Toolmakers who build stamping and forming dies need a compact spring that pushes back with its full force from the first millimetre, under blank holders, strippers and lifters. We want a nitrogen gas spring cylinder for the 740 daN class, at 8,000 a year. The closing press drives the rod in, at up to 0.8 m/s, and the gas returns it.

It must drop into existing dies. These have 46 mm pockets, and nothing may stand out of the round. Two M8 screws, 20 mm apart, enter the base by 6 mm. Foot clamps need a groove 4 mm wide, 40 mm across its root, starting 4 mm above the base. A mounting flange holds by a 2 mm wire ring, sunk half its thickness 96.5 mm above the base. The customer's M6 filling nozzle enters from the side, 6 mm above the base, and an M6 pulling handle screws into the rod's tip.

A toolroom must be able to vent, reseal and recharge it. Nothing may fly out if somebody starts to open it while charged.

We are a maker of fluid-power and tooling parts, with turning, milling, grinding, pressing, welding, heat treatment, moulding and assembly. Outside firms supply castings, forgings, coatings, wire parts, seals and fasteners.

| Need | Target or limit |
|---|---|
| Gas force at 150 bar (highest charge), 20 °C, without friction | 740 daN ± 5% |
| Full stroke, set by existing dies | 80 mm |
| Height with rod out, set by existing dies | 193 mm |
| Force after a slow full stroke | at most 1.65 times initial |
| Mass, as some ride on moving tool halves | at most 0.95 kg |
| Tool temperature | 0 to 80 °C |
| Lean of the load on the rod | up to 1° |
| Life between reseals | 1 million strokes |
| Works cost | about 45 euros |

# The design

**What the pocket leaves me**

The force and the charge settle the working area: 7,400 N / 15 MPa = 493 mm². A 25 mm rod has 491 mm² and gives 7.36 kN, or 736 daN.

The heights are nearly as firm. With 193 mm free and 80 mm of stroke, the tip stands at 113 mm when the rod is in. I make the body 112 mm long, so the press still meets the rod and not the mouth, and I allow 80.5 mm of travel before the last solid stop. In a 46 mm pocket the body can be 45.2 mm across.

The strength case is not 150 bar. Nitrogen is squeezed, warmed by a fast stroke, and may start at 80 °C. I estimate 245 bar after a slow full stroke from 20 °C and 430 bar for the worst fast one. I design for 480 bar, a tenth more, which puts 491 × 48 = 23.6 kN on the rod.

**Where the gas works**

A piston sealed against the bore is the first alternative. In a 37 mm bore it would sweep 1,075 mm² × 80 mm = 86 cm³ out of about 114 cm³, even with the rod hollowed as below, and the pressure would rise about fourfold. Instead I seal on the rod and let gas stand on both sides of its head. Then the stroke takes only 39 cm³.

Even so, gas volume is scarce. A solid rod would leave about 85 cm³, and by volumes alone the force would rise 85 / (85 − 39) = 1.85 times. I drill the rod 21 mm wide and 82 mm deep from its inner end. That adds 29 cm³, for about 114 cm³ beside 2 ml of oil, and the ratio falls to 1.53. It also removes 0.23 kg, without which the spring would weigh 0.98 kg and miss its limit.

Real nitrogen rises faster than the volumes say, here by about 7%, so I expect 114 / (114 − 39.3) × 1.07 = 1.63. With only 1% in hand, that must be measured. A 17 mm hollow would leave 104 cm³ and a rise of about 1.74, which misses the limit by 5%. A 38 mm bore round it would add 5 cm³ and bring the volume ratio only to 1.56, while leaving 2.6 mm of wall under the flange groove. I stay at 37 mm. The rod's wall, 2 mm thick, sees at most 48 × (12.5² + 10.5²) / (12.5² − 10.5²) = 278 MPa, under half the steel's yield of about 650 MPa.

**The vessel**

The plain wall is 4.1 mm. The weakest pressurised ring is under the flange groove, 3.1 mm thick: hoop stress there is 48 × (21.6² + 18.5²) / (21.6² − 18.5²) = 312 MPa. Tempered 42CrMo4, with a yield of about 650 MPa in bar this thick, carries that as a steady load; the groove's fatigue belongs to the pulsing tests below.

A tube with a welded base would save bar, but would put a weld at the chamber's most loaded corner. I turn the body from solid bar, mill and drill it, grind the bore from end to end and blacken it. The floor is 12.5 mm thick because the side port and the M8 holes lie in it. The M8 core holes end 2 mm below the gas. Treated as a clamped disc, that web sees 0.75 × 48 × (3.4 / 2)² = 104 MPa.

**A closure that charge keeps shut**

All the rod's sealing goes into one cartridge, which a toolroom can take out whole. A screwed retaining ring would cut as far into the wall as a wire groove, need securing, and make the O-ring pass a thread. A rolled-in mouth could not be reopened. I use one open ring of 2 mm spring wire, sunk half its thickness into the bore. It also serves the cost aim.

To fit it, the cartridge is pushed below the groove, the wire is sprung in, and the cartridge is drawn back. Its neck then stands inside the wire with 0.05 mm of room, so the wire cannot close. Gas holds it there: 1,075 mm² × 15 MPa = 16.1 kN at rest. The wire's sheared area is 2 × 106.6 = 213 mm², hence 76 MPa. With the press holding the rod at 480 bar, the cartridge alone pushes with 28 kN, or 132 MPa.

The housing is 14 mm long, which is what floor, travel and a 5 mm rod head leave. From outside inward it holds wiper, guide and U-ring, with an O-ring outside. I turn it from tempered 42CrMo4 tube and blacken it. Its thinnest load-carrying wall, between seal recess and O-ring groove, is 1.5 mm. At rest the rod's 7.36 kN over 153 mm² puts 48 MPa on it; at 480 bar I estimate a local peak of 450 MPa in the recess, to be tested.

**The rod and its short bearing span**

I make the rod's head in one piece with it. A separate retainer would allow 25 mm bar, where the 36 mm head needs over twice the section, but it would cut a groove into a 2 mm tube wall and add parts at the stop. The rod is tempered 42CrMo4, nitrided, ground to 24.96 mm, and hard chromed and polished to 25.00 mm for the seal's life. The nitrided skin is only 0.3 mm deep, which leaves at least 1.3 mm of tough core in the wall, even with the hollow's side hardened too. Four 2 mm holes pass gas through the head; at 0.8 m/s it flows at about 584 / 12.6 × 0.8 = 37 m/s.

One degree of lean gives 7,363 × sin 1° = 128 N at the tip. At rest the guide and the wear ring on the head stand only 11 mm apart, and the tip is 86 mm beyond the guide. The wear ring takes 128 × 86 / 11 = 1.0 kN and the guide 1.13 kN, about 12 MPa on each, and about a quarter more when the gas is at 80 °C. This is the worst position, since the stroke draws them apart. Both are slit bands of phenolic laminate, turned from tube, which run without much oil and spring into closed grooves. Each has 0.07 mm of play.

The rod seal, wiper and dust cover are moulded in TPU. The O-rings, in stock cords, and the two hard backup rings, PTFE and acetal, are bought, again for cost.

**Filling through the floor**

The M6 port leads to a 4 mm reamed passage, and a 2 mm hole on the axis joins it to the chamber. A turned steel valve body screws down on a cone. Its brass poppet carries a small O-ring, and a light coiled spring lays this on the seat. The nozzle's pin opens it by 1 mm, leaving π × (0.75² − 0.5²) = 0.98 mm² round the stem.

A plug closes the port as a second seal. At this volume it is worth cold heading with its socket and rolling its thread. It sits in a notch, below the body's round.

If someone unscrews the valve under charge, its O-ring leaves the passage after about 1.8 mm, while the thread still holds. The gas can then escape past the thread before the part is free.

**Putting it together**

O-rings and poppet go into the valve body, the poppet's tip is flared, the spring is pushed on, and the valve is screwed into the body. Guide, backup ring, seal, wiper and outer rings go into the housing. The rod enters from inside behind a fitting cone, and the wear ring is sprung onto its head. After 2 ml of oil, rod and cartridge go in with the valve held open, then the lock ring. Charge, plug and dust cover follow.

**Check against the brief**

- Force: met, 736 daN against 703 to 777. Friction adds to it going in and takes from it coming out.
- Stroke: met, 80 mm, with 0.5 mm in reserve. I advise using 72 mm.
- Height and pocket: met, 193 mm and 45.2 mm; the plug stays inside the round.
- Mounting and handle interfaces: met, with M8 threads 20 mm apart and 6 mm deep, a clamp groove 4 mm wide and 40 mm across its root, 4 mm up, the wire groove 96.5 mm up and M6 in the tip, but notch and plug interrupt the clamp groove, so foot clamps must sit clear of them.
- Filling interface: the M6 port is 6 mm up, as asked. Whether the nozzle's pin reaches the poppet's stem, 11.6 mm below the notch's floor, has to be checked on the customer's nozzle.
- Force rise: to be tested; by the sum above about 1.63 against 1.65. At 72 mm I expect 1.53.
- Mass: met, 0.757 kg against 0.95 kg.
- Speed and temperature: **missed** until the body is reshaped. At 480 bar I estimate local peaks near 580 MPa in the lock groove, and 600 MPa at the floor's corner behind the notch when the spring hangs in a flange. With heat, speed and full stroke together, little fatigue reserve is left, so the ratings cannot be raised. Groove and corner must be reshaped for lower peaks, and bodies, hung in a flange, pulsed at 480 bar well past a million strokes, before anyone works beside them.
- Lean: 12 MPa on the bands, or 15 MPa at 80 °C, against about 50 MPa that I expect the laminate to bear; to be tested. The short span lets the extended tip move about 0.6 mm to each side.
- Reseal and recharge: to be tried with the customer's nozzle; by the layout, the vented cartridge is pushed in 10 mm to free the wire, then drawn out with the rod. The flush dust cover has no pry notch, so the toolroom lifts the soft ring out with a pointed pick and fits a new one at each reseal.
- Safe opening: to be tested; by the geometry, the valve's seal opens while its thread still holds.
- Life: to be tested; seals and bands must last 1 million strokes.
- Cost: not costed; the parts, with vents and reshaped body, must be priced against the 45 euros. The wire lock, stock O-rings, laminate bands and headed plug serve it.

Three weak spots remain. At the worst tolerances the guide's play runs from 0.03 to 0.11 mm, wider than I would like; band and groove need finer tolerances, which are still to be set. Safety against overpressure and overstroke is **missed**. The body needs a vent for each, opening before it can burst; both have to be worked out and tested, and add cost. And a rod let go from full stroke lands at an estimated 4 m/s; after that the spring must be taken out of use. Head, housing and wire must be shown by test to hold the rod in at that landing, with its wall only 2 mm thick; otherwise narrower holes in the head must slow it, and their drag at 0.8 m/s be checked.

The model that follows doesn't yet contain the vents and the reshaped body. These and the tests of pulsing, landing and opening under charge hold up its release for safety; measuring the force rise does so too, since it has so little in hand.

design.py (build123d, millimetres) builds the pieces and their assembly, and ends with product, the parts list, where each made piece names the folder of its shop programs. Its other words: bodies: what moves as one, the first standing still; joins: how the copies of a body hold; joints: a tree, each at 0 in the pose drawn; after: joints that move first; holds_by: the pair that keeps a setting, or hand, or load; flexible: thin and springy; stops: copies that meet at the end of a range; springs: their two ends; order: each copy with the way it comes from, and how far; show: about six seconds of the product at work; stands: false if it is held, hung or bolted down; mounted: what a wall, door or bench holds; set: formed after fitting; comes_out: pulls right out; part_of: the larger machine; yearly: how many are made in a year; spec: the ratings, loads, sizes and flows of such a product; aside: pushed off its place meanwhile; tolerances: datums, sizes and fits that matter, by piece.

FILE: design.py
"""Nitrogen gas spring for press tools: 740 daN at 150 bar, stroke 80."""
from math import cos, hypot, radians, sin, tan

from build123d import *


STROKE, BAR, NEWTONS = 80, 150, 7400
TRAVEL = STROKE + 0.5  # with a reserve before the rod's head meets the floor
PEAK_BAR = 480  # real nitrogen reaches 430 at the end of a fast, full stroke at 80 C; at 20 C it is 340, or 245 after a slow one
PEAK_NEWTONS = NEWTONS * PEAK_BAR / BAR  # the press then holds the rod; the lock ring bears only the cartridge's 28 kN
PORT_ANGLE = 32
BREAK, LEAD_ANGLE = 0.2, 20  # broken edges; slopes that a seal rides over
HSS_POINT, CARBIDE_POINT = 118, 140
M6, M6_PITCH, M6_CORE, THREAD_CHAMFER = 6, 1, 5, 0.6
M8, M8_PITCH, M8_CORE = 8, 1.25, 6.8
TAP_LEAD = 2  # pitches that a bottoming tap goes past the full thread

# Body; heights count from the base
BODY_R, BODY_L, BASE_CHAMFER, BLEND = 22.6, 112, 1, 0.4
MOUTH_CHAMFER = 1.5
U_GROOVE_R, U_GROOVE_Z, U_GROOVE_W = 20, 4, 4  # for foot clamps
C_GROOVE_R, C_GROOVE_Z = 1, 96.5  # for the 2 mm wire ring of a mounting flange
RECESS_D, RECESS_DEPTH = 11, 0.25
BOLT_SPAN, BOLT_SINK = 20, 8.4  # two ISO M8 screws hold it to the die
BOLT_THREAD, BOLT_DRILL = 6, 10.5  # depths of full thread and core hole; the screws enter 6 at most
BORE_R, BORE_LEAD = 18.5, 1.5  # ground from end to end, for cartridge and wear ring
FLOOR, FLOOR_FILLET = 12.5, 1.6
WIRE_R, LOCK_ARC = 1, 330  # lock ring
LOCK_DEPTH, LOCK_FLAT = 4.5, 1  # its groove under the mouth

# Port, ISO M6 for the filling nozzle; depths count from the notch's floor
PORT_Z = 6
NOTCH_W, NOTCH_X, NOTCH_EDGE = 11, 18.6, 0.3
POCKET_D, POCKET_DEPTH, POCKET_SINK = 6.8, 1.6, 7.3  # for the plug's O-ring
PORT_THREAD, PORT_DRILL = 10.5, 14  # full thread and core hole
CONE_D = 4.8  # leads the valve's O-ring from the core hole into the passage, and seats the valve
PASSAGE_D = 4  # reamed
FILL_D, FILL_DEPTH = 2, 5.5  # on the axis, from the floor down into the passage

# Piston rod; heights count from its inner end. At full stroke its tip stands 1 proud of the mouth
ROD_D, TIP_Z, TIP_FILLET = 25, BODY_L + STROKE + 1, 1
CHROME = 0.02  # a side, which brings the ground rod to size
ROD_R, ROD_L = ROD_D / 2 - CHROME, TIP_Z - TRAVEL - FLOOR
HEAD_R, HEAD_H, HEAD_CHAMFER = 18, 5, 1.2  # the stop at both ends of the travel
WEAR_R, WEAR_Z, WEAR_W = 17, 1.7, 2.5  # its groove for the wear ring
BYPASSES, BYPASS_D, BYPASS_R = 4, 2, 15  # throttle the gas through the head: a rod that is let go lands at 4 m/s
RELIEF_R, RELIEF_W, RELIEF_FILLET = 12.4, 1.5, 1.2  # root of the head, and run-out for the grinding wheel
HOLLOW_D, HOLLOW_DEPTH = 21, 82  # more gas, for a flatter rise of force
PULL_THREAD, PULL_DRILL, PULL_SINK = 8, 11, 7  # ISO M6 for the pulling handle

# Cartridge housing; depths count from its outer face, which is flush with the mouth
HOUSING_R, HOUSING_LEAD = BORE_R - 0.02, 0.7
HOUSING_L = BODY_L - FLOOR - TRAVEL - HEAD_H
NECK_R = BORE_R - WIRE_R - 0.05  # keeps the lock ring from closing
GLAND_R, GLAND_DEPTH, GLAND_W = 17, 9, 3.7  # for O-ring and backup ring
CATCH_R, CATCH_DEPTH, CATCH_W = NECK_R - 0.4, 1, 1.1  # for the dust cover's barb
OPENING_R, RIB_R, LAND_R = 14.8, 13, 12.7  # bores before the wiper, the guide and the seal
WIPER_R, WIPER_DEPTH, WIPER_W = 16, 0.8, 1.5
GUIDE_R, GUIDE_DEPTH, GUIDE_W = 14, 3.1, 4
SEAL_R, SEAL_DEPTH, SEAL_W = 15.5, 8.4, 4
RIM_R, RIM_LEAD = 14.5, 1.1  # a low bead that the seal is pushed in over

# Rod guide and wear ring: slit bands of self-lubricating laminate, sprung into their grooves; the stroke draws them apart
RUNNING_PLAY, END_PLAY, SLIT_W = 0.07, 0.1, 1.5  # on the diameter; in the groove; between the ends
GUIDE_BORE_R, WEAR_RIM_R = (ROD_D + RUNNING_PLAY) / 2, BORE_R - RUNNING_PLAY / 2

# Soft rings, drawn free: each stands into what it presses on
SEAL_H, SEAL_LIP, SEAL_FLARE = 3.6, 0.8, 0.3
CLEFT_W, CLEFT_Z = 1, -2.4  # root of the groove between the seal's lips
HEEL_R = 13.8  # rebate in the seal's heel for a hard ring, which shuts the gap at the rod
WIPER_H, WIPER_LIP, WIPER_BORE_R, WIPER_GRIP = 1.7, 0.5, 13.5, 0.2  # its lip stays on the bottomed rod
FOOT_GRIP = 0.1  # of the wiper in its groove
COVER_H, COVER_GRIP, BARB_PLAY = 2.8, 0.2, 0.15
BACKUP_W, SCARF_W, SCARF_ANGLE = 1, 0.1, 30
HOUSING_RING, PLUG_RING = (33.5, 2), (5, 1)  # O-rings by bore and cord
VALVE_RING, SEAT_RING = (2.5, 1), (1.2, 0.8)

# Valve body, poppet and spring; heights count from the valve's nose
VALVE_L, VALVE_THREAD = 12, 3.5
SHANK_R, VALVE_R, NOSE_R = 2.3, PASSAGE_D / 2 - 0.03, PASSAGE_D / 2 - 0.1
SHOULDER_Z = 3.4  # where the cone begins that it is screwed down on
VALVE_GROOVE_R, VALVE_GROOVE_Z, VALVE_GROOVE_W = 1.25, 1.7, 1.4
SEAT_D, SEAT_ANGLE, THROAT_D = 3.2, 60, 1.5
VALVE_KEY, PILOT_D, PILOT_DEPTH = 2.5, 2.6, 7.5  # socket for an ISO 2936 key
POPPET_R, POPPET_H, COLLAR_R = 1.4, 0.8, 1.05
WAIST_R, WAIST_W = 0.65, 1
STEM_R, STEM_TOP = 0.5, 7  # the nozzle's pin presses it through the socket
BUTTON_R, BUTTON_H = 0.7, 1  # on the stem's tip; it passes the throat as turned
CUP_D, CUP_DEPTH, FLARE = 1, 0.7, 0.15  # it is hollow, and its rim is flared wider than the throat, which keeps the poppet in
TAIL_R, LIFT = 0.75, 1  # the tail stops on the port's bottom, which spares button and spring
SPRING_D, SPRING_WIRE, SPRING_COILS = 2.6, 0.3, 5
SPRING_FREE, SPRING_L = 5, 4  # shuts the valve with 1.3 N
SPIGOT_R, SPIGOT_L = SPRING_D / 2 - SPRING_WIRE + 0.04, 0.8  # the spring's end coil grips it

# Port plug
PLUG_R, PLUG_H, PLUG_CHAMFER = 4.75, 3.5, 1.5
PLUG_KEY, KEY_DEPTH, PLUG_CLOCK = 3, 2.5, 9  # socket for an ISO 2936 key
PLUG_L = 6
PLUG_NECK_R, PLUG_NECK_L = 2.6, 1.5  # carries the O-ring

UP = (Align.CENTER, Align.CENTER, Align.MIN)
DOWN = (Align.CENTER, Align.CENTER, Align.MAX)
LEAD = tan(radians(LEAD_ANGLE))
SEAT_SLOPE = tan(radians(SEAT_ANGLE / 2))
BOLT_TAP, PORT_TAP = BOLT_THREAD + TAP_LEAD * M8_PITCH, PORT_THREAD + TAP_LEAD * M6_PITCH
NOSE_DEPTH = PORT_DRILL + (CONE_D / 2 - VALVE_R) / LEAD + SHOULDER_Z
COLLAR_Z = (SEAT_D / 2 - COLLAR_R) / SEAT_SLOPE
POPPET_Z = COLLAR_Z - WAIST_W - POPPET_H
TAIL_Z = POPPET_Z - SPRING_L + LIFT
PORT_DEPTH = NOSE_DEPTH - POPPET_Z + SPRING_L


def point(d, angle):
    """Length of a drill's or countersink's point."""
    return d / 2 / tan(radians(angle / 2))


def band(r0, r1, z0, z1, mode=Mode.ADD):
    """A rectangle of a half section."""
    with Locations(((r0 + r1) / 2, (z0 + z1) / 2)):
        Rectangle(abs(r1 - r0), abs(z1 - z0), mode=mode)


def corners(sketch, *places):
    return [sketch.vertices().sort_by_distance(place)[0] for place in places]


def drill(d, depth, angle=None):
    """A blind hole, down from each current location: flat, or with the drill's point."""
    Cylinder(d / 2, depth, align=DOWN, mode=Mode.SUBTRACT)
    if angle:
        with Locations((0, 0, -depth)):
            sink(d, angle)


def sink(d, angle):
    Cone(0, d / 2, point(d, angle), align=DOWN, mode=Mode.SUBTRACT)


def on_notch_rim(edge):
    x, y, z = edge @ 0.5
    return hypot(x, y) > BODY_R - 0.01 and x > 0 and hypot(y, max(z - PORT_Z, 0)) < NOTCH_W / 2 + 0.01


def make_body():
    lock_r, lock_z = BORE_R + WIRE_R, BODY_L - LOCK_DEPTH
    with BuildPart() as body:
        with BuildSketch(Plane.XZ) as outside:
            band(0, BODY_R, 0, BODY_L)
            band(U_GROOVE_R, BODY_R, U_GROOVE_Z, U_GROOVE_Z + U_GROOVE_W, Mode.SUBTRACT)
            with Locations((BODY_R, C_GROOVE_Z)):
                Circle(C_GROOVE_R, mode=Mode.SUBTRACT)
            chamfer(corners(outside, (BODY_R, 0)), BASE_CHAMFER)
            chamfer(corners(outside, (BODY_R, BODY_L)), MOUTH_CHAMFER)
            chamfer(corners(outside, (BODY_R, U_GROOVE_Z), (BODY_R, U_GROOVE_Z + U_GROOVE_W),
                            (BODY_R, C_GROOVE_Z - C_GROOVE_R), (BODY_R, C_GROOVE_Z + C_GROOVE_R)), BREAK)
            fillet(corners(outside, (U_GROOVE_R, U_GROOVE_Z), (U_GROOVE_R, U_GROOVE_Z + U_GROOVE_W)), BLEND)
        revolve(axis=Axis.Z)
        # Chamber, with the lock groove and a ramp that leads the O-ring out of it
        with BuildSketch(Plane.XZ) as chamber:
            with BuildLine():
                inner = Polyline((0, BODY_L), (0, FLOOR), (BORE_R, FLOOR), (BORE_R, lock_z - LOCK_FLAT - WIRE_R / LEAD),
                                 (lock_r, lock_z - LOCK_FLAT), (lock_r, lock_z))
                seat = RadiusArc(inner @ 1, (BORE_R, lock_z + WIRE_R), -WIRE_R)
                Polyline(seat @ 1, (BORE_R, BODY_L - BORE_LEAD), (BORE_R + BORE_LEAD * LEAD, BODY_L), inner @ 0)
            make_face()
            fillet(corners(chamber, (BORE_R, FLOOR)), FLOOR_FILLET)
            fillet(corners(chamber, (lock_r, lock_z - LOCK_FLAT)), WIRE_R)
        revolve(axis=Axis.Z, mode=Mode.SUBTRACT)
        # Base: a shallow relief in the middle and the two fixing holes
        with Locations(Rot(180, 0, 0)):
            Cone(RECESS_D / 2 - RECESS_DEPTH, RECESS_D / 2, RECESS_DEPTH, align=DOWN, mode=Mode.SUBTRACT)
            with GridLocations(0, BOLT_SPAN, 1, 2):
                drill(M8_CORE, BOLT_DRILL)
                drill(M8, BOLT_TAP)
                sink(BOLT_SINK, 90)
        # Notch for the plug's head, open to the base, and the port in it
        with BuildSketch(Plane.YZ.offset(NOTCH_X)):
            SlotCenterPoint((0, 0), (0, PORT_Z), NOTCH_W)
        extrude(amount=BODY_R, mode=Mode.SUBTRACT)
        chamfer(body.edges(Select.LAST).filter_by(on_notch_rim), NOTCH_EDGE)
        base_chamfer = body.faces().sort_by_distance((-BODY_R, 0, 0))[0]
        fillet(base_chamfer.edges().filter_by(GeomType.CIRCLE), BLEND)
        with Locations(Location((NOTCH_X, 0, PORT_Z), (0, 90, 0))):
            drill(POCKET_D, POCKET_DEPTH)
            sink(POCKET_SINK, 60)
            drill(M6, PORT_TAP)
            drill(M6_CORE, PORT_DRILL, HSS_POINT)
            drill(PASSAGE_D, PORT_DEPTH)
            with Locations((0, 0, -PORT_DRILL)):
                sink(CONE_D, 2 * LEAD_ANGLE)
        with Locations((0, 0, FLOOR)):
            drill(FILL_D, FILL_DEPTH)
    return body.part


def make_piston_rod():
    with BuildPart() as rod:
        with BuildSketch(Plane.XZ) as half:
            Polygon((0, 0), (HEAD_R, 0), (HEAD_R, HEAD_H), (RELIEF_R, HEAD_H),
                    (RELIEF_R, HEAD_H + RELIEF_W - (ROD_R - RELIEF_R) / LEAD), (ROD_R, HEAD_H + RELIEF_W),
                    (ROD_R, ROD_L), (0, ROD_L), align=None)
            chamfer(corners(half, (HEAD_R, 0)), HEAD_CHAMFER)
            chamfer(corners(half, (HEAD_R, HEAD_H)), BREAK)
            fillet(corners(half, (RELIEF_R, HEAD_H)), RELIEF_FILLET)
            fillet(corners(half, (ROD_R, ROD_L)), TIP_FILLET)
            band(WEAR_R, HEAD_R, WEAR_Z, WEAR_Z + WEAR_W, Mode.SUBTRACT)
        revolve(axis=Axis.Z)
        with PolarLocations(BYPASS_R, BYPASSES):
            Hole(BYPASS_D / 2)
        with Locations(Rot(180, 0, 0)):
            drill(HOLLOW_D, HOLLOW_DEPTH, CARBIDE_POINT)
            sink(HOLLOW_D + 2 * BREAK, 90)
        with Locations((0, 0, ROD_L)):
            drill(M6_CORE, PULL_DRILL, CARBIDE_POINT)
            drill(M6, PULL_THREAD)
            sink(PULL_SINK, 60)
    return rod.part


def make_cartridge_housing():
    shoulder = -LOCK_DEPTH - WIRE_R
    with BuildPart() as housing:
        with BuildSketch(Plane.XZ) as half:
            Polygon((LAND_R, 0), (LAND_R, -SEAL_DEPTH), (RIM_R, -SEAL_DEPTH), (RIM_R, RIM_LEAD - HOUSING_L),
                    (RIM_R + RIM_LEAD * LEAD, -HOUSING_L), (HOUSING_R - HOUSING_LEAD * LEAD, -HOUSING_L),
                    (HOUSING_R, HOUSING_LEAD - HOUSING_L), (HOUSING_R, shoulder), (NECK_R, shoulder), (NECK_R, 0), align=None)
            fillet(corners(half, (NECK_R, shoulder)), WIRE_R)
            band(GLAND_R, BORE_R, -GLAND_DEPTH, -GLAND_DEPTH - GLAND_W, Mode.SUBTRACT)
            band(CATCH_R, BORE_R, -CATCH_DEPTH, -CATCH_DEPTH - CATCH_W, Mode.SUBTRACT)
            band(0, OPENING_R, 0, -WIPER_DEPTH, Mode.SUBTRACT)
            band(0, RIB_R, 0, -GUIDE_DEPTH, Mode.SUBTRACT)
            band(0, WIPER_R, -WIPER_DEPTH, -WIPER_DEPTH - WIPER_W, Mode.SUBTRACT)
            band(0, GUIDE_R, -GUIDE_DEPTH, -GUIDE_DEPTH - GUIDE_W, Mode.SUBTRACT)
            band(0, SEAL_R, -SEAL_DEPTH, -SEAL_DEPTH - SEAL_W, Mode.SUBTRACT)
            chamfer(corners(half, (NECK_R, 0), (OPENING_R, 0), (RIM_R, -SEAL_DEPTH - SEAL_W),
                            (HOUSING_R, -GLAND_DEPTH), (HOUSING_R, -GLAND_DEPTH - GLAND_W)), BREAK)
            fillet(corners(half, (SEAL_R, -SEAL_DEPTH), (SEAL_R, -SEAL_DEPTH - SEAL_W),
                           (GLAND_R, -GLAND_DEPTH), (GLAND_R, -GLAND_DEPTH - GLAND_W)), BREAK)
        revolve(axis=Axis.Z)
    return housing.part


def slit_band(inner_r, outer_r, width):
    with BuildPart() as ring:
        Cylinder(outer_r, width)
        Hole(inner_r)
        with Locations((0, outer_r)):
            Box(SLIT_W, outer_r, width, mode=Mode.SUBTRACT)
    return ring.part


def make_rod_guide():
    return slit_band(GUIDE_BORE_R, GUIDE_R, GUIDE_W - END_PLAY)


def make_wear_ring():
    return slit_band(WEAR_R, WEAR_RIM_R, WEAR_W - END_PLAY)


def make_rod_seal():
    """U-ring: heel on z = 0, lips down toward the gas."""
    inner, outer, middle = ROD_D / 2 - SEAL_FLARE, SEAL_R + SEAL_FLARE, (ROD_D / 2 + SEAL_R) / 2
    with BuildPart() as seal:
        with BuildSketch(Plane.XZ):
            with BuildLine():
                lips = Polyline((middle + CLEFT_W / 2, CLEFT_Z), (outer - SEAL_LIP, -SEAL_H), (outer, -SEAL_H), (SEAL_R, 0),
                                (HEEL_R, 0), (HEEL_R, -BACKUP_W), (ROD_D / 2, -BACKUP_W),
                                (inner, -SEAL_H), (inner + SEAL_LIP, -SEAL_H), (middle - CLEFT_W / 2, CLEFT_Z))
                TangentArc(lips @ 1, lips @ 0, tangent=lips % 1)
            make_face()
        revolve(axis=Axis.Z)
    return seal.part


def make_wiper():
    """A flat foot, and a lip that leans outward onto the rod."""
    edge = ROD_D / 2 - WIPER_GRIP
    with BuildPart() as wiper:
        with BuildSketch(Plane.XZ):
            Polygon((WIPER_BORE_R, 0), (WIPER_R + FOOT_GRIP, 0), (WIPER_R, WIPER_W), (WIPER_BORE_R, WIPER_W),
                    (edge + WIPER_LIP, WIPER_H), (edge, WIPER_H), (edge + FOOT_GRIP, WIPER_H - WIPER_LIP),
                    (WIPER_BORE_R - FOOT_GRIP, WIPER_LIP), align=None)
        revolve(axis=Axis.Z)
    return wiper.part


def make_dust_cover():
    """A soft ring that is tapped in between neck and bore, until its barb catches in the neck."""
    outer, barb = BORE_R + COVER_GRIP, COVER_H - CATCH_DEPTH - BARB_PLAY
    with BuildPart() as cover:
        with BuildSketch(Plane.XZ):
            Polygon((NECK_R, 0), (BORE_R, 0), (outer, COVER_GRIP / LEAD), (outer, COVER_H), (NECK_R, COVER_H), (NECK_R, barb),
                    (CATCH_R, barb), (CATCH_R, barb - BREAK), (NECK_R, COVER_H - CATCH_DEPTH - CATCH_W), align=None)
        revolve(axis=Axis.Z)
    return cover.part


def make_lock_ring():
    with BuildPart() as ring:
        with BuildSketch(Plane.XZ), Locations((BORE_R, 0)):
            Circle(WIRE_R)
        revolve(axis=Axis.Z, revolution_arc=LOCK_ARC)
    return ring.part


def make_valve_body():
    thread_z = VALVE_L - VALVE_THREAD
    with BuildPart() as valve:
        with BuildSketch(Plane.XZ) as half:
            Polygon((THROAT_D / 2, 0), (NOSE_R, 0), (NOSE_R, VALVE_GROOVE_Z), (VALVE_R, VALVE_GROOVE_Z), (VALVE_R, SHOULDER_Z),
                    (SHANK_R, SHOULDER_Z + (SHANK_R - VALVE_R) / LEAD), (SHANK_R, thread_z - (M6 / 2 - SHANK_R)),
                    (M6 / 2, thread_z), (M6 / 2, VALVE_L), (THROAT_D / 2, VALVE_L), align=None)
            chamfer(corners(half, (M6 / 2, VALVE_L)), THREAD_CHAMFER)
            band(VALVE_GROOVE_R, VALVE_R, VALVE_GROOVE_Z, VALVE_GROOVE_Z + VALVE_GROOVE_W, Mode.SUBTRACT)
        revolve(axis=Axis.Z)
        with Locations(Rot(180, 0, 0)):
            sink(SEAT_D, SEAT_ANGLE)
        with Locations((0, 0, VALVE_L)):
            drill(PILOT_D, PILOT_DEPTH, HSS_POINT)
        with BuildSketch(Plane.XY.offset(VALVE_L)):
            RegularPolygon(VALVE_KEY / 2, 6, major_radius=False)
        extrude(amount=-KEY_DEPTH, mode=Mode.SUBTRACT)
    return valve.part


def make_poppet(flare=FLARE):
    """The spring lays its O-ring on the conical seat; the gas then beds the collar there, which leaves no gap behind the ring."""
    button_z, flare_z, cup_z = STEM_TOP - BUTTON_H, STEM_TOP - FLARE / LEAD, STEM_TOP - CUP_DEPTH
    with BuildPart() as poppet:
        with BuildSketch(Plane.XZ) as half:
            band(0, TAIL_R, TAIL_Z, POPPET_Z)
            band(0, SPIGOT_R, POPPET_Z - SPIGOT_L, POPPET_Z)
            band(0, POPPET_R, POPPET_Z, POPPET_Z + POPPET_H)
            band(0, WAIST_R, POPPET_Z, COLLAR_Z)
            Polygon((0, COLLAR_Z), (COLLAR_R, COLLAR_Z), (0, point(SEAT_D, SEAT_ANGLE)), align=None)
            band(0, STEM_R, COLLAR_Z, button_z)
            Polygon((0, button_z - BUTTON_R / SEAT_SLOPE), (BUTTON_R, button_z), (BUTTON_R, flare_z), (BUTTON_R + flare, STEM_TOP),
                    (CUP_D / 2 + flare, STEM_TOP), (CUP_D / 2, flare_z), (CUP_D / 2, cup_z), (0, cup_z - point(CUP_D, CARBIDE_POINT)), align=None)
            chamfer(corners(half, (SPIGOT_R, POPPET_Z - SPIGOT_L)), BREAK)
        revolve(axis=Axis.Z)
    return poppet.part


def make_valve_spring():
    with BuildPart() as spring:
        Cylinder(SPRING_D / 2, SPRING_L, align=UP)
        Hole(SPRING_D / 2 - SPRING_WIRE)
    return spring.part

def make_port_plug():
    with BuildPart() as plug:
        with BuildSketch(Plane.XZ) as half:
            band(0, PLUG_R, 0, PLUG_H)
            band(0, PLUG_NECK_R, 0, -PLUG_NECK_L)
            band(0, M6 / 2, -PLUG_NECK_L, -PLUG_L)
            chamfer(corners(half, (PLUG_R, PLUG_H)), PLUG_CHAMFER)
            chamfer(corners(half, (M6 / 2, -PLUG_L)), THREAD_CHAMFER)
            fillet(corners(half, (PLUG_NECK_R, 0), (PLUG_R, 0)), BREAK)
        revolve(axis=Axis.Z)
        with BuildSketch(Plane.XY.offset(PLUG_H)):
            RegularPolygon(PLUG_KEY / 2, 6, major_radius=False)
        extrude(amount=-KEY_DEPTH, mode=Mode.SUBTRACT)
        fillet(plug.edges(Select.LAST).group_by(Axis.Z)[-1], BREAK)
    return plug.part


def make_backup_ring():
    with BuildPart() as ring:
        Cylinder(BORE_R, BACKUP_W, align=DOWN)
        Hole(GLAND_R)
        with Locations((0, BORE_R, -BACKUP_W / 2)):
            Box(BORE_R, BORE_R, SCARF_W, rotation=(0, SCARF_ANGLE, 0), mode=Mode.SUBTRACT)
    return ring.part


def make_seal_backup_ring():
    with BuildPart() as ring:
        Cylinder(HEEL_R, BACKUP_W, align=DOWN)
        Hole(ROD_D / 2)
    return ring.part

def make_o_ring(bore, cord):
    with BuildPart() as ring:
        Torus((bore + cord) / 2, cord / 2)
    return ring.part


OUT, IN = Vector(-1, 0, 0), Vector(1, 0, 0)  # along the rod
PORT_OUT = Vector(0, -cos(radians(PORT_ANGLE)), sin(radians(PORT_ANGLE)))
base = Plane((0, 0, BODY_R), x_dir=PORT_OUT, z_dir=OUT).location
head, mouth, tip = base * Pos(Z=FLOOR + TRAVEL), base * Pos(Z=BODY_L), base * Pos(Z=TIP_Z)
port = base * Location((NOTCH_X, 0, PORT_Z), (0, 90, 0))
nose, bottom = port * Pos(Z=-NOSE_DEPTH), port * Pos(Z=-PORT_DEPTH)

if __name__ == "__main__":
    assembly = Compound(children=[
        base * make_body(),  # Body-1
        head * make_piston_rod(),  # Piston rod-1
        head * Pos(Z=WEAR_Z + WEAR_W / 2) * make_wear_ring(),  # Wear ring-1
        mouth * make_cartridge_housing(),  # Cartridge housing-1
        mouth * Pos(Z=-GUIDE_DEPTH - GUIDE_W / 2) * make_rod_guide(),  # Rod guide-1
        mouth * Pos(Z=-SEAL_DEPTH) * make_rod_seal(),  # Rod seal-1
        mouth * Pos(Z=-SEAL_DEPTH) * make_seal_backup_ring(),  # Seal backup ring-1
        mouth * Pos(Z=-WIPER_DEPTH - WIPER_W) * make_wiper(),  # Wiper-1
        mouth * Pos(Z=-GLAND_DEPTH) * make_backup_ring(),  # Backup ring-1
        mouth * Pos(Z=-GLAND_DEPTH - BACKUP_W - HOUSING_RING[1] / 2) * make_o_ring(*HOUSING_RING),  # Housing O-ring-1
        mouth * Pos(Z=-LOCK_DEPTH) * Rot(Z=180 - LOCK_ARC / 2) * make_lock_ring(),  # Lock ring-1
        mouth * Pos(Z=-COVER_H) * make_dust_cover(),  # Dust cover-1
        nose * make_valve_body(),  # Valve body-1
        nose * Pos(Z=VALVE_GROOVE_Z + VALVE_GROOVE_W / 2) * make_o_ring(*VALVE_RING),  # Valve O-ring-1
        nose * make_poppet(),  # Poppet-1
        nose * Pos(Z=COLLAR_Z - WAIST_W / 2) * make_o_ring(*SEAT_RING),  # Seat O-ring-1
        bottom * make_valve_spring(),  # Valve spring-1
        port * Rot(Z=PLUG_CLOCK) * make_port_plug(),  # Port plug-1
        port * Pos(Z=-POCKET_DEPTH / 2) * make_o_ring(*PLUG_RING),  # Plug O-ring-1
    ])

CARTRIDGE = ["Cartridge housing-1", "Rod guide-1", "Rod seal-1", "Seal backup ring-1", "Wiper-1", "Backup ring-1", "Housing O-ring-1"]
ROD = ["Piston rod-1", "Wear ring-1"]
OVER_TIP = STROKE + 10  # so far a ring goes until it is off the rod
UNLOCK = 10  # so far the cartridge is pushed in to fit the lock ring
UNSCREWED = 360 * (PLUG_L + 2) / M6_PITCH

product = {
    "name": "Nitrogen gas spring for press tools, 740 daN",
    "yearly": 8000,
    "pieces": {
        "Body": {"folder": "body", "material": "alloy steel 42CrMo4", "finish": "blackened steel",
                 "threads": [{"male": False, "d": M6, "pitch": M6_PITCH,
                              "from": [NOTCH_X - POCKET_DEPTH, 0, PORT_Z], "to": [NOTCH_X - PORT_TAP, 0, PORT_Z]}]},
        "Piston rod": {"folder": "piston_rod", "material": "alloy steel 42CrMo4", "finish": "steel"},
        "Cartridge housing": {"folder": "cartridge_housing", "material": "alloy steel 42CrMo4", "finish": "blackened steel"},
        "Rod guide": {"folder": "rod_guide", "material": "phenolic laminate", "finish": "brown plastic", "flexible": True},
        "Wear ring": {"folder": "wear_ring", "material": "phenolic laminate", "finish": "brown plastic", "flexible": True},
        "Rod seal": {"folder": "rod_seal", "material": "TPU", "finish": "blue plastic"},
        "Wiper": {"folder": "wiper", "material": "TPU", "finish": "black plastic"},
        "Dust cover": {"folder": "dust_cover", "material": "TPU", "finish": "black plastic"},
        "Lock ring": {"folder": "lock_ring", "material": "spring steel", "finish": "steel", "flexible": True},
        "Valve body": {"folder": "valve_body", "material": "alloy steel 42CrMo4", "finish": "steel",
                       "threads": [{"male": True, "d": M6, "pitch": M6_PITCH, "from": [0, 0, VALVE_L], "to": [0, 0, VALVE_L - VALVE_THREAD]}]},
        "Poppet": {"folder": "poppet", "material": "brass C260", "finish": "brass", "set": True},
        "Valve spring": {"folder": "valve_spring", "material": "spring steel", "finish": "steel"},
        "Port plug": {"folder": "port_plug", "material": "bolt steel 23MnB4", "finish": "blackened steel",
                      "threads": [{"male": True, "d": M6, "pitch": M6_PITCH, "from": [0, 0, -PLUG_NECK_L], "to": [0, 0, -PLUG_L]}]},
        "Backup ring": {"bought": f"scarf-cut PTFE backup ring {2 * GLAND_R:g} x {2 * BORE_R:g} x {BACKUP_W}",
                        "material": "PTFE", "finish": "white plastic", "flexible": True},
        "Seal backup ring": {"bought": f"uncut acetal backup ring {ROD_D} x {2 * HEEL_R:g} x {BACKUP_W}",
                             "material": "acetal (POM)", "finish": "white plastic"},
        **{f"{name} O-ring": {"bought": f"ORING {bore}x{cord}", "material": "rubber NBR"} for name, (bore, cord) in
           {"Housing": HOUSING_RING, "Valve": VALVE_RING, "Seat": SEAT_RING, "Plug": PLUG_RING}.items()},
    },
    "bodies": {"cylinder": ["Body-1"], "cartridge": CARTRIDGE, "rod": ROD, "poppet": ["Poppet-1", "Seat O-ring-1", "Valve spring-1"],
               "plug": ["Port plug-1", "Plug O-ring-1"], "cover": ["Dust cover-1"]},
    "joins": [["Rod guide-1", "Cartridge housing-1", "snap"], ["Wear ring-1", "Piston rod-1", "snap"], ["Lock ring-1", "Body-1", "snap"],
              ["Backup ring-1", "Cartridge housing-1", "snap"], ["Valve spring-1", "Poppet-1", "press"]],
    "springs": [{"copy": "Valve spring-1", "from": ["cylinder", bottom.position], "to": ["poppet", (nose * Pos(Z=POPPET_Z)).position]}],
    "joints": [  # the gas holds cartridge and rod on their outer stops
        {"name": "cover", "type": "slide", "on": "cylinder", "moves": "cover", "at": mouth.position, "axis": OUT,
         "range": [0, OVER_TIP], "comes_out": True, "holds_by": ["Dust cover-1", "Cartridge housing-1"]},
        {"name": "unlock", "type": "slide", "on": "cylinder", "moves": "cartridge", "at": mouth.position, "axis": IN,
         "range": [0, TRAVEL], "after": {"cover": OVER_TIP}, "holds_by": "load"},  # and only once the gas is let out
        {"name": "stroke", "type": "slide", "on": "cartridge", "moves": "rod", "at": mouth.position, "axis": IN,
         "range": [0, TRAVEL], "holds_by": "load"},
        {"name": "plug", "type": "screw", "on": "cylinder", "moves": "plug", "at": port.position, "axis": PORT_OUT,
         "pitch": M6_PITCH, "range": [0, UNSCREWED], "comes_out": True},
        {"name": "valve", "type": "slide", "on": "cylinder", "moves": "poppet", "at": nose.position, "axis": -PORT_OUT,
         "range": [0, LIFT], "after": {"plug": UNSCREWED}},
    ],
    "stops": [{"joint": "stroke", "at": 0, "between": ["Piston rod-1", "Cartridge housing-1"]},
              {"joint": "stroke", "at": TRAVEL, "between": ["Piston rod-1", "Body-1"]},
              {"joint": "unlock", "at": 0, "between": ["Cartridge housing-1", "Lock ring-1"]},
              {"joint": "unlock", "at": TRAVEL, "between": ["Piston rod-1", "Body-1"]},
              {"joint": "plug", "at": 0, "between": ["Port plug-1", "Body-1"]},
              {"joint": "valve", "at": 0, "between": ["Poppet-1", "Valve body-1"]},
              {"joint": "valve", "at": LIFT, "between": ["Poppet-1", "Body-1"]}],
    "order": [
        {"put": ["Body-1"]},
        {"group": "poppet", "steps": [
            {"put": ["Poppet-1"]},
            {"put": ["Seat O-ring-1"], "from": PORT_OUT, "travel": 10}]},
        {"group": "valve", "steps": [
            {"put": ["Valve body-1"]},
            {"put": ["Valve O-ring-1"], "from": -PORT_OUT, "travel": 10},
            {"put": ["@poppet"], "from": -PORT_OUT, "travel": 10},  # then its tail stands on an anvil, and a coned punch flares the tip
            {"put": ["Valve spring-1"], "from": -PORT_OUT, "travel": 10}]},
        {"put": ["@valve"], "from": PORT_OUT, "travel": 30},  # screwed down on its cone
        {"group": "cartridge", "steps": [
            {"put": ["Cartridge housing-1"]},
            {"put": ["Rod guide-1"], "from": OUT, "travel": 8},  # its ends overlapped to pass the rib
            {"put": ["Seal backup ring-1"], "from": IN, "travel": 12},
            {"put": ["Rod seal-1"], "from": IN, "travel": 12},
            {"put": ["Wiper-1"], "from": OUT, "travel": 6},
            {"put": ["Backup ring-1"], "from": IN, "travel": 12},
            {"put": ["Housing O-ring-1"], "from": IN, "travel": 12},
            {"put": ["Piston rod-1"], "from": IN, "travel": ROD_L},  # behind a fitting cone that opens the lips
            {"put": ["Wear ring-1"], "from": IN, "travel": 8}]},
        {"put": ["@cartridge"], "from": OUT, "travel": 25},  # after 2 ml of oil, with the poppet held open
        {"put": ["Lock ring-1"], "path": [PORT_OUT * WIRE_R, OUT * OVER_TIP],  # squeezed shut, it springs out into its groove
         "aside": {name: IN * UNLOCK for name in CARTRIDGE + ROD}},
        {"group": "plug", "steps": [
            {"put": ["Port plug-1"]},
            {"put": ["Plug O-ring-1"], "from": -PORT_OUT, "travel": 10}]},
        {"put": ["@plug"], "from": PORT_OUT, "travel": 15},  # screwed in after the charge of nitrogen
        {"put": ["Dust cover-1"], "from": OUT, "travel": OVER_TIP},
    ],
    "show": [{"move": {"stroke": 0.9 * STROKE}, "seconds": 1.8}, {"move": {"stroke": 0}, "seconds": 1.2}] * 2,
    "stands": False, "mounted": ["Body-1"], "part_of": "press tool",
    "tolerances": {
        "Body": {"general": "ISO 2768-mK", "datums": [[-BOLT_SPAN / 2, 0, 0], [BORE_R, 0, C_GROOVE_Z]], "features": [
            {"at": [BORE_R, 0, C_GROOVE_Z], "size": "H7", "ra": 0.4},
            {"at": [BORE_R + WIRE_R, 0, BODY_L - LOCK_DEPTH - LOCK_FLAT / 2], "size": "H9", "ra": 0.8},
            {"at": [FILL_D, 0, PORT_Z - PASSAGE_D / 2], "size": "H8", "ra": 0.8},
            {"at": [NOTCH_X - POCKET_DEPTH / 2, 0, PORT_Z - POCKET_D / 2], "size": "H10"},
            {"at": [ROD_R, 0, FLOOR], "place": 0.1},
            {"at": [BODY_R - MOUTH_CHAMFER - 1, 0, BODY_L], "place": 0.1}]},
        "Piston rod": {"general": "ISO 2768-fK", "features": [
            {"at": [ROD_R, 0, ROD_L / 2], "size": "js6", "ra": 0.1},
            {"at": [WEAR_R, 0, WEAR_Z + WEAR_W / 2], "size": "js7"},
            {"at": [WEAR_R, 0, HEAD_H], "place": 0.05}]},
        "Cartridge housing": {"general": "ISO 2768-fK", "features": [
            {"at": [HOUSING_R, 0, 1 - GLAND_DEPTH], "size": "h7"},
            {"at": [NECK_R, 0, WIRE_R - LOCK_DEPTH], "size": "h9"},
            {"at": [LAND_R, 0, 0.5 - SEAL_DEPTH], "size": "H8"},
            {"at": [GUIDE_R, 0, -GUIDE_DEPTH - GUIDE_W / 2], "size": "JS7"},
            {"at": [SEAL_R, 0, -SEAL_DEPTH - SEAL_W / 2], "size": "H9", "ra": 0.8},
            {"at": [GLAND_R, 0, -GLAND_DEPTH - GLAND_W / 2], "size": "h9", "ra": 0.8}]},
        **{name: {"general": "ISO 2768-fK", "features": [{"at": [inner, 0, 0], "size": "JS7"}, {"at": [outer, 0, 0], "size": "js7"}]}
           for name, inner, outer in (("Rod guide", GUIDE_BORE_R, GUIDE_R), ("Wear ring", WEAR_R, WEAR_RIM_R))},  # before slitting
        "Valve body": {"general": "ISO 2768-fH", "features": [
            {"at": [VALVE_R, 0, SHOULDER_Z - BREAK], "size": "h9"},
            {"at": [VALVE_GROOVE_R, 0, VALVE_GROOVE_Z + VALVE_GROOVE_W / 2], "size": "h10", "ra": 0.8}]},
        "Poppet": {"general": "ISO 2768-fH", "features": [{"at": [SPIGOT_R, 0, POPPET_Z - SPIGOT_L / 2], "size": "js9"}]},
    },
    "spec": {
        "size": [TIP_Z, 2 * BODY_R, 2 * BODY_R], "grams": 757, "celsius": [0, 80],
        "mates": [["Body-1", "M8"], ["Body-1", f"holes {BOLT_SPAN}"], ["Body-1", "M6"], ["Piston rod-1", "M6"]],
        # The rating is pressure times area, rounded; friction adds to it going in and takes from it coming out
        "work": [{"drive": "stroke", "by": "fluid", "out": "stroke", "travel": STROKE, "newtons": NEWTONS, "rated": NEWTONS}],
        "loads": [{"in": "Body-1", "bar": PEAK_BAR}, {"joint": "stroke", "newtons": PEAK_NEWTONS},
                  {"on": "Piston rod-1", "newtons": PEAK_NEWTONS, "way": IN, "at": tip.position}],  # borne by the gas
        "flows": [{"of": "nitrogen", "bar": BAR, "in": (port * Pos(Z=-POCKET_DEPTH)).position, "out": (base * Pos(Z=FLOOR + 5)).position,
                   "open": {"plug": UNSCREWED, "valve": LIFT}, "shut": {"plug": UNSCREWED, "valve": 0}}],
    },
}
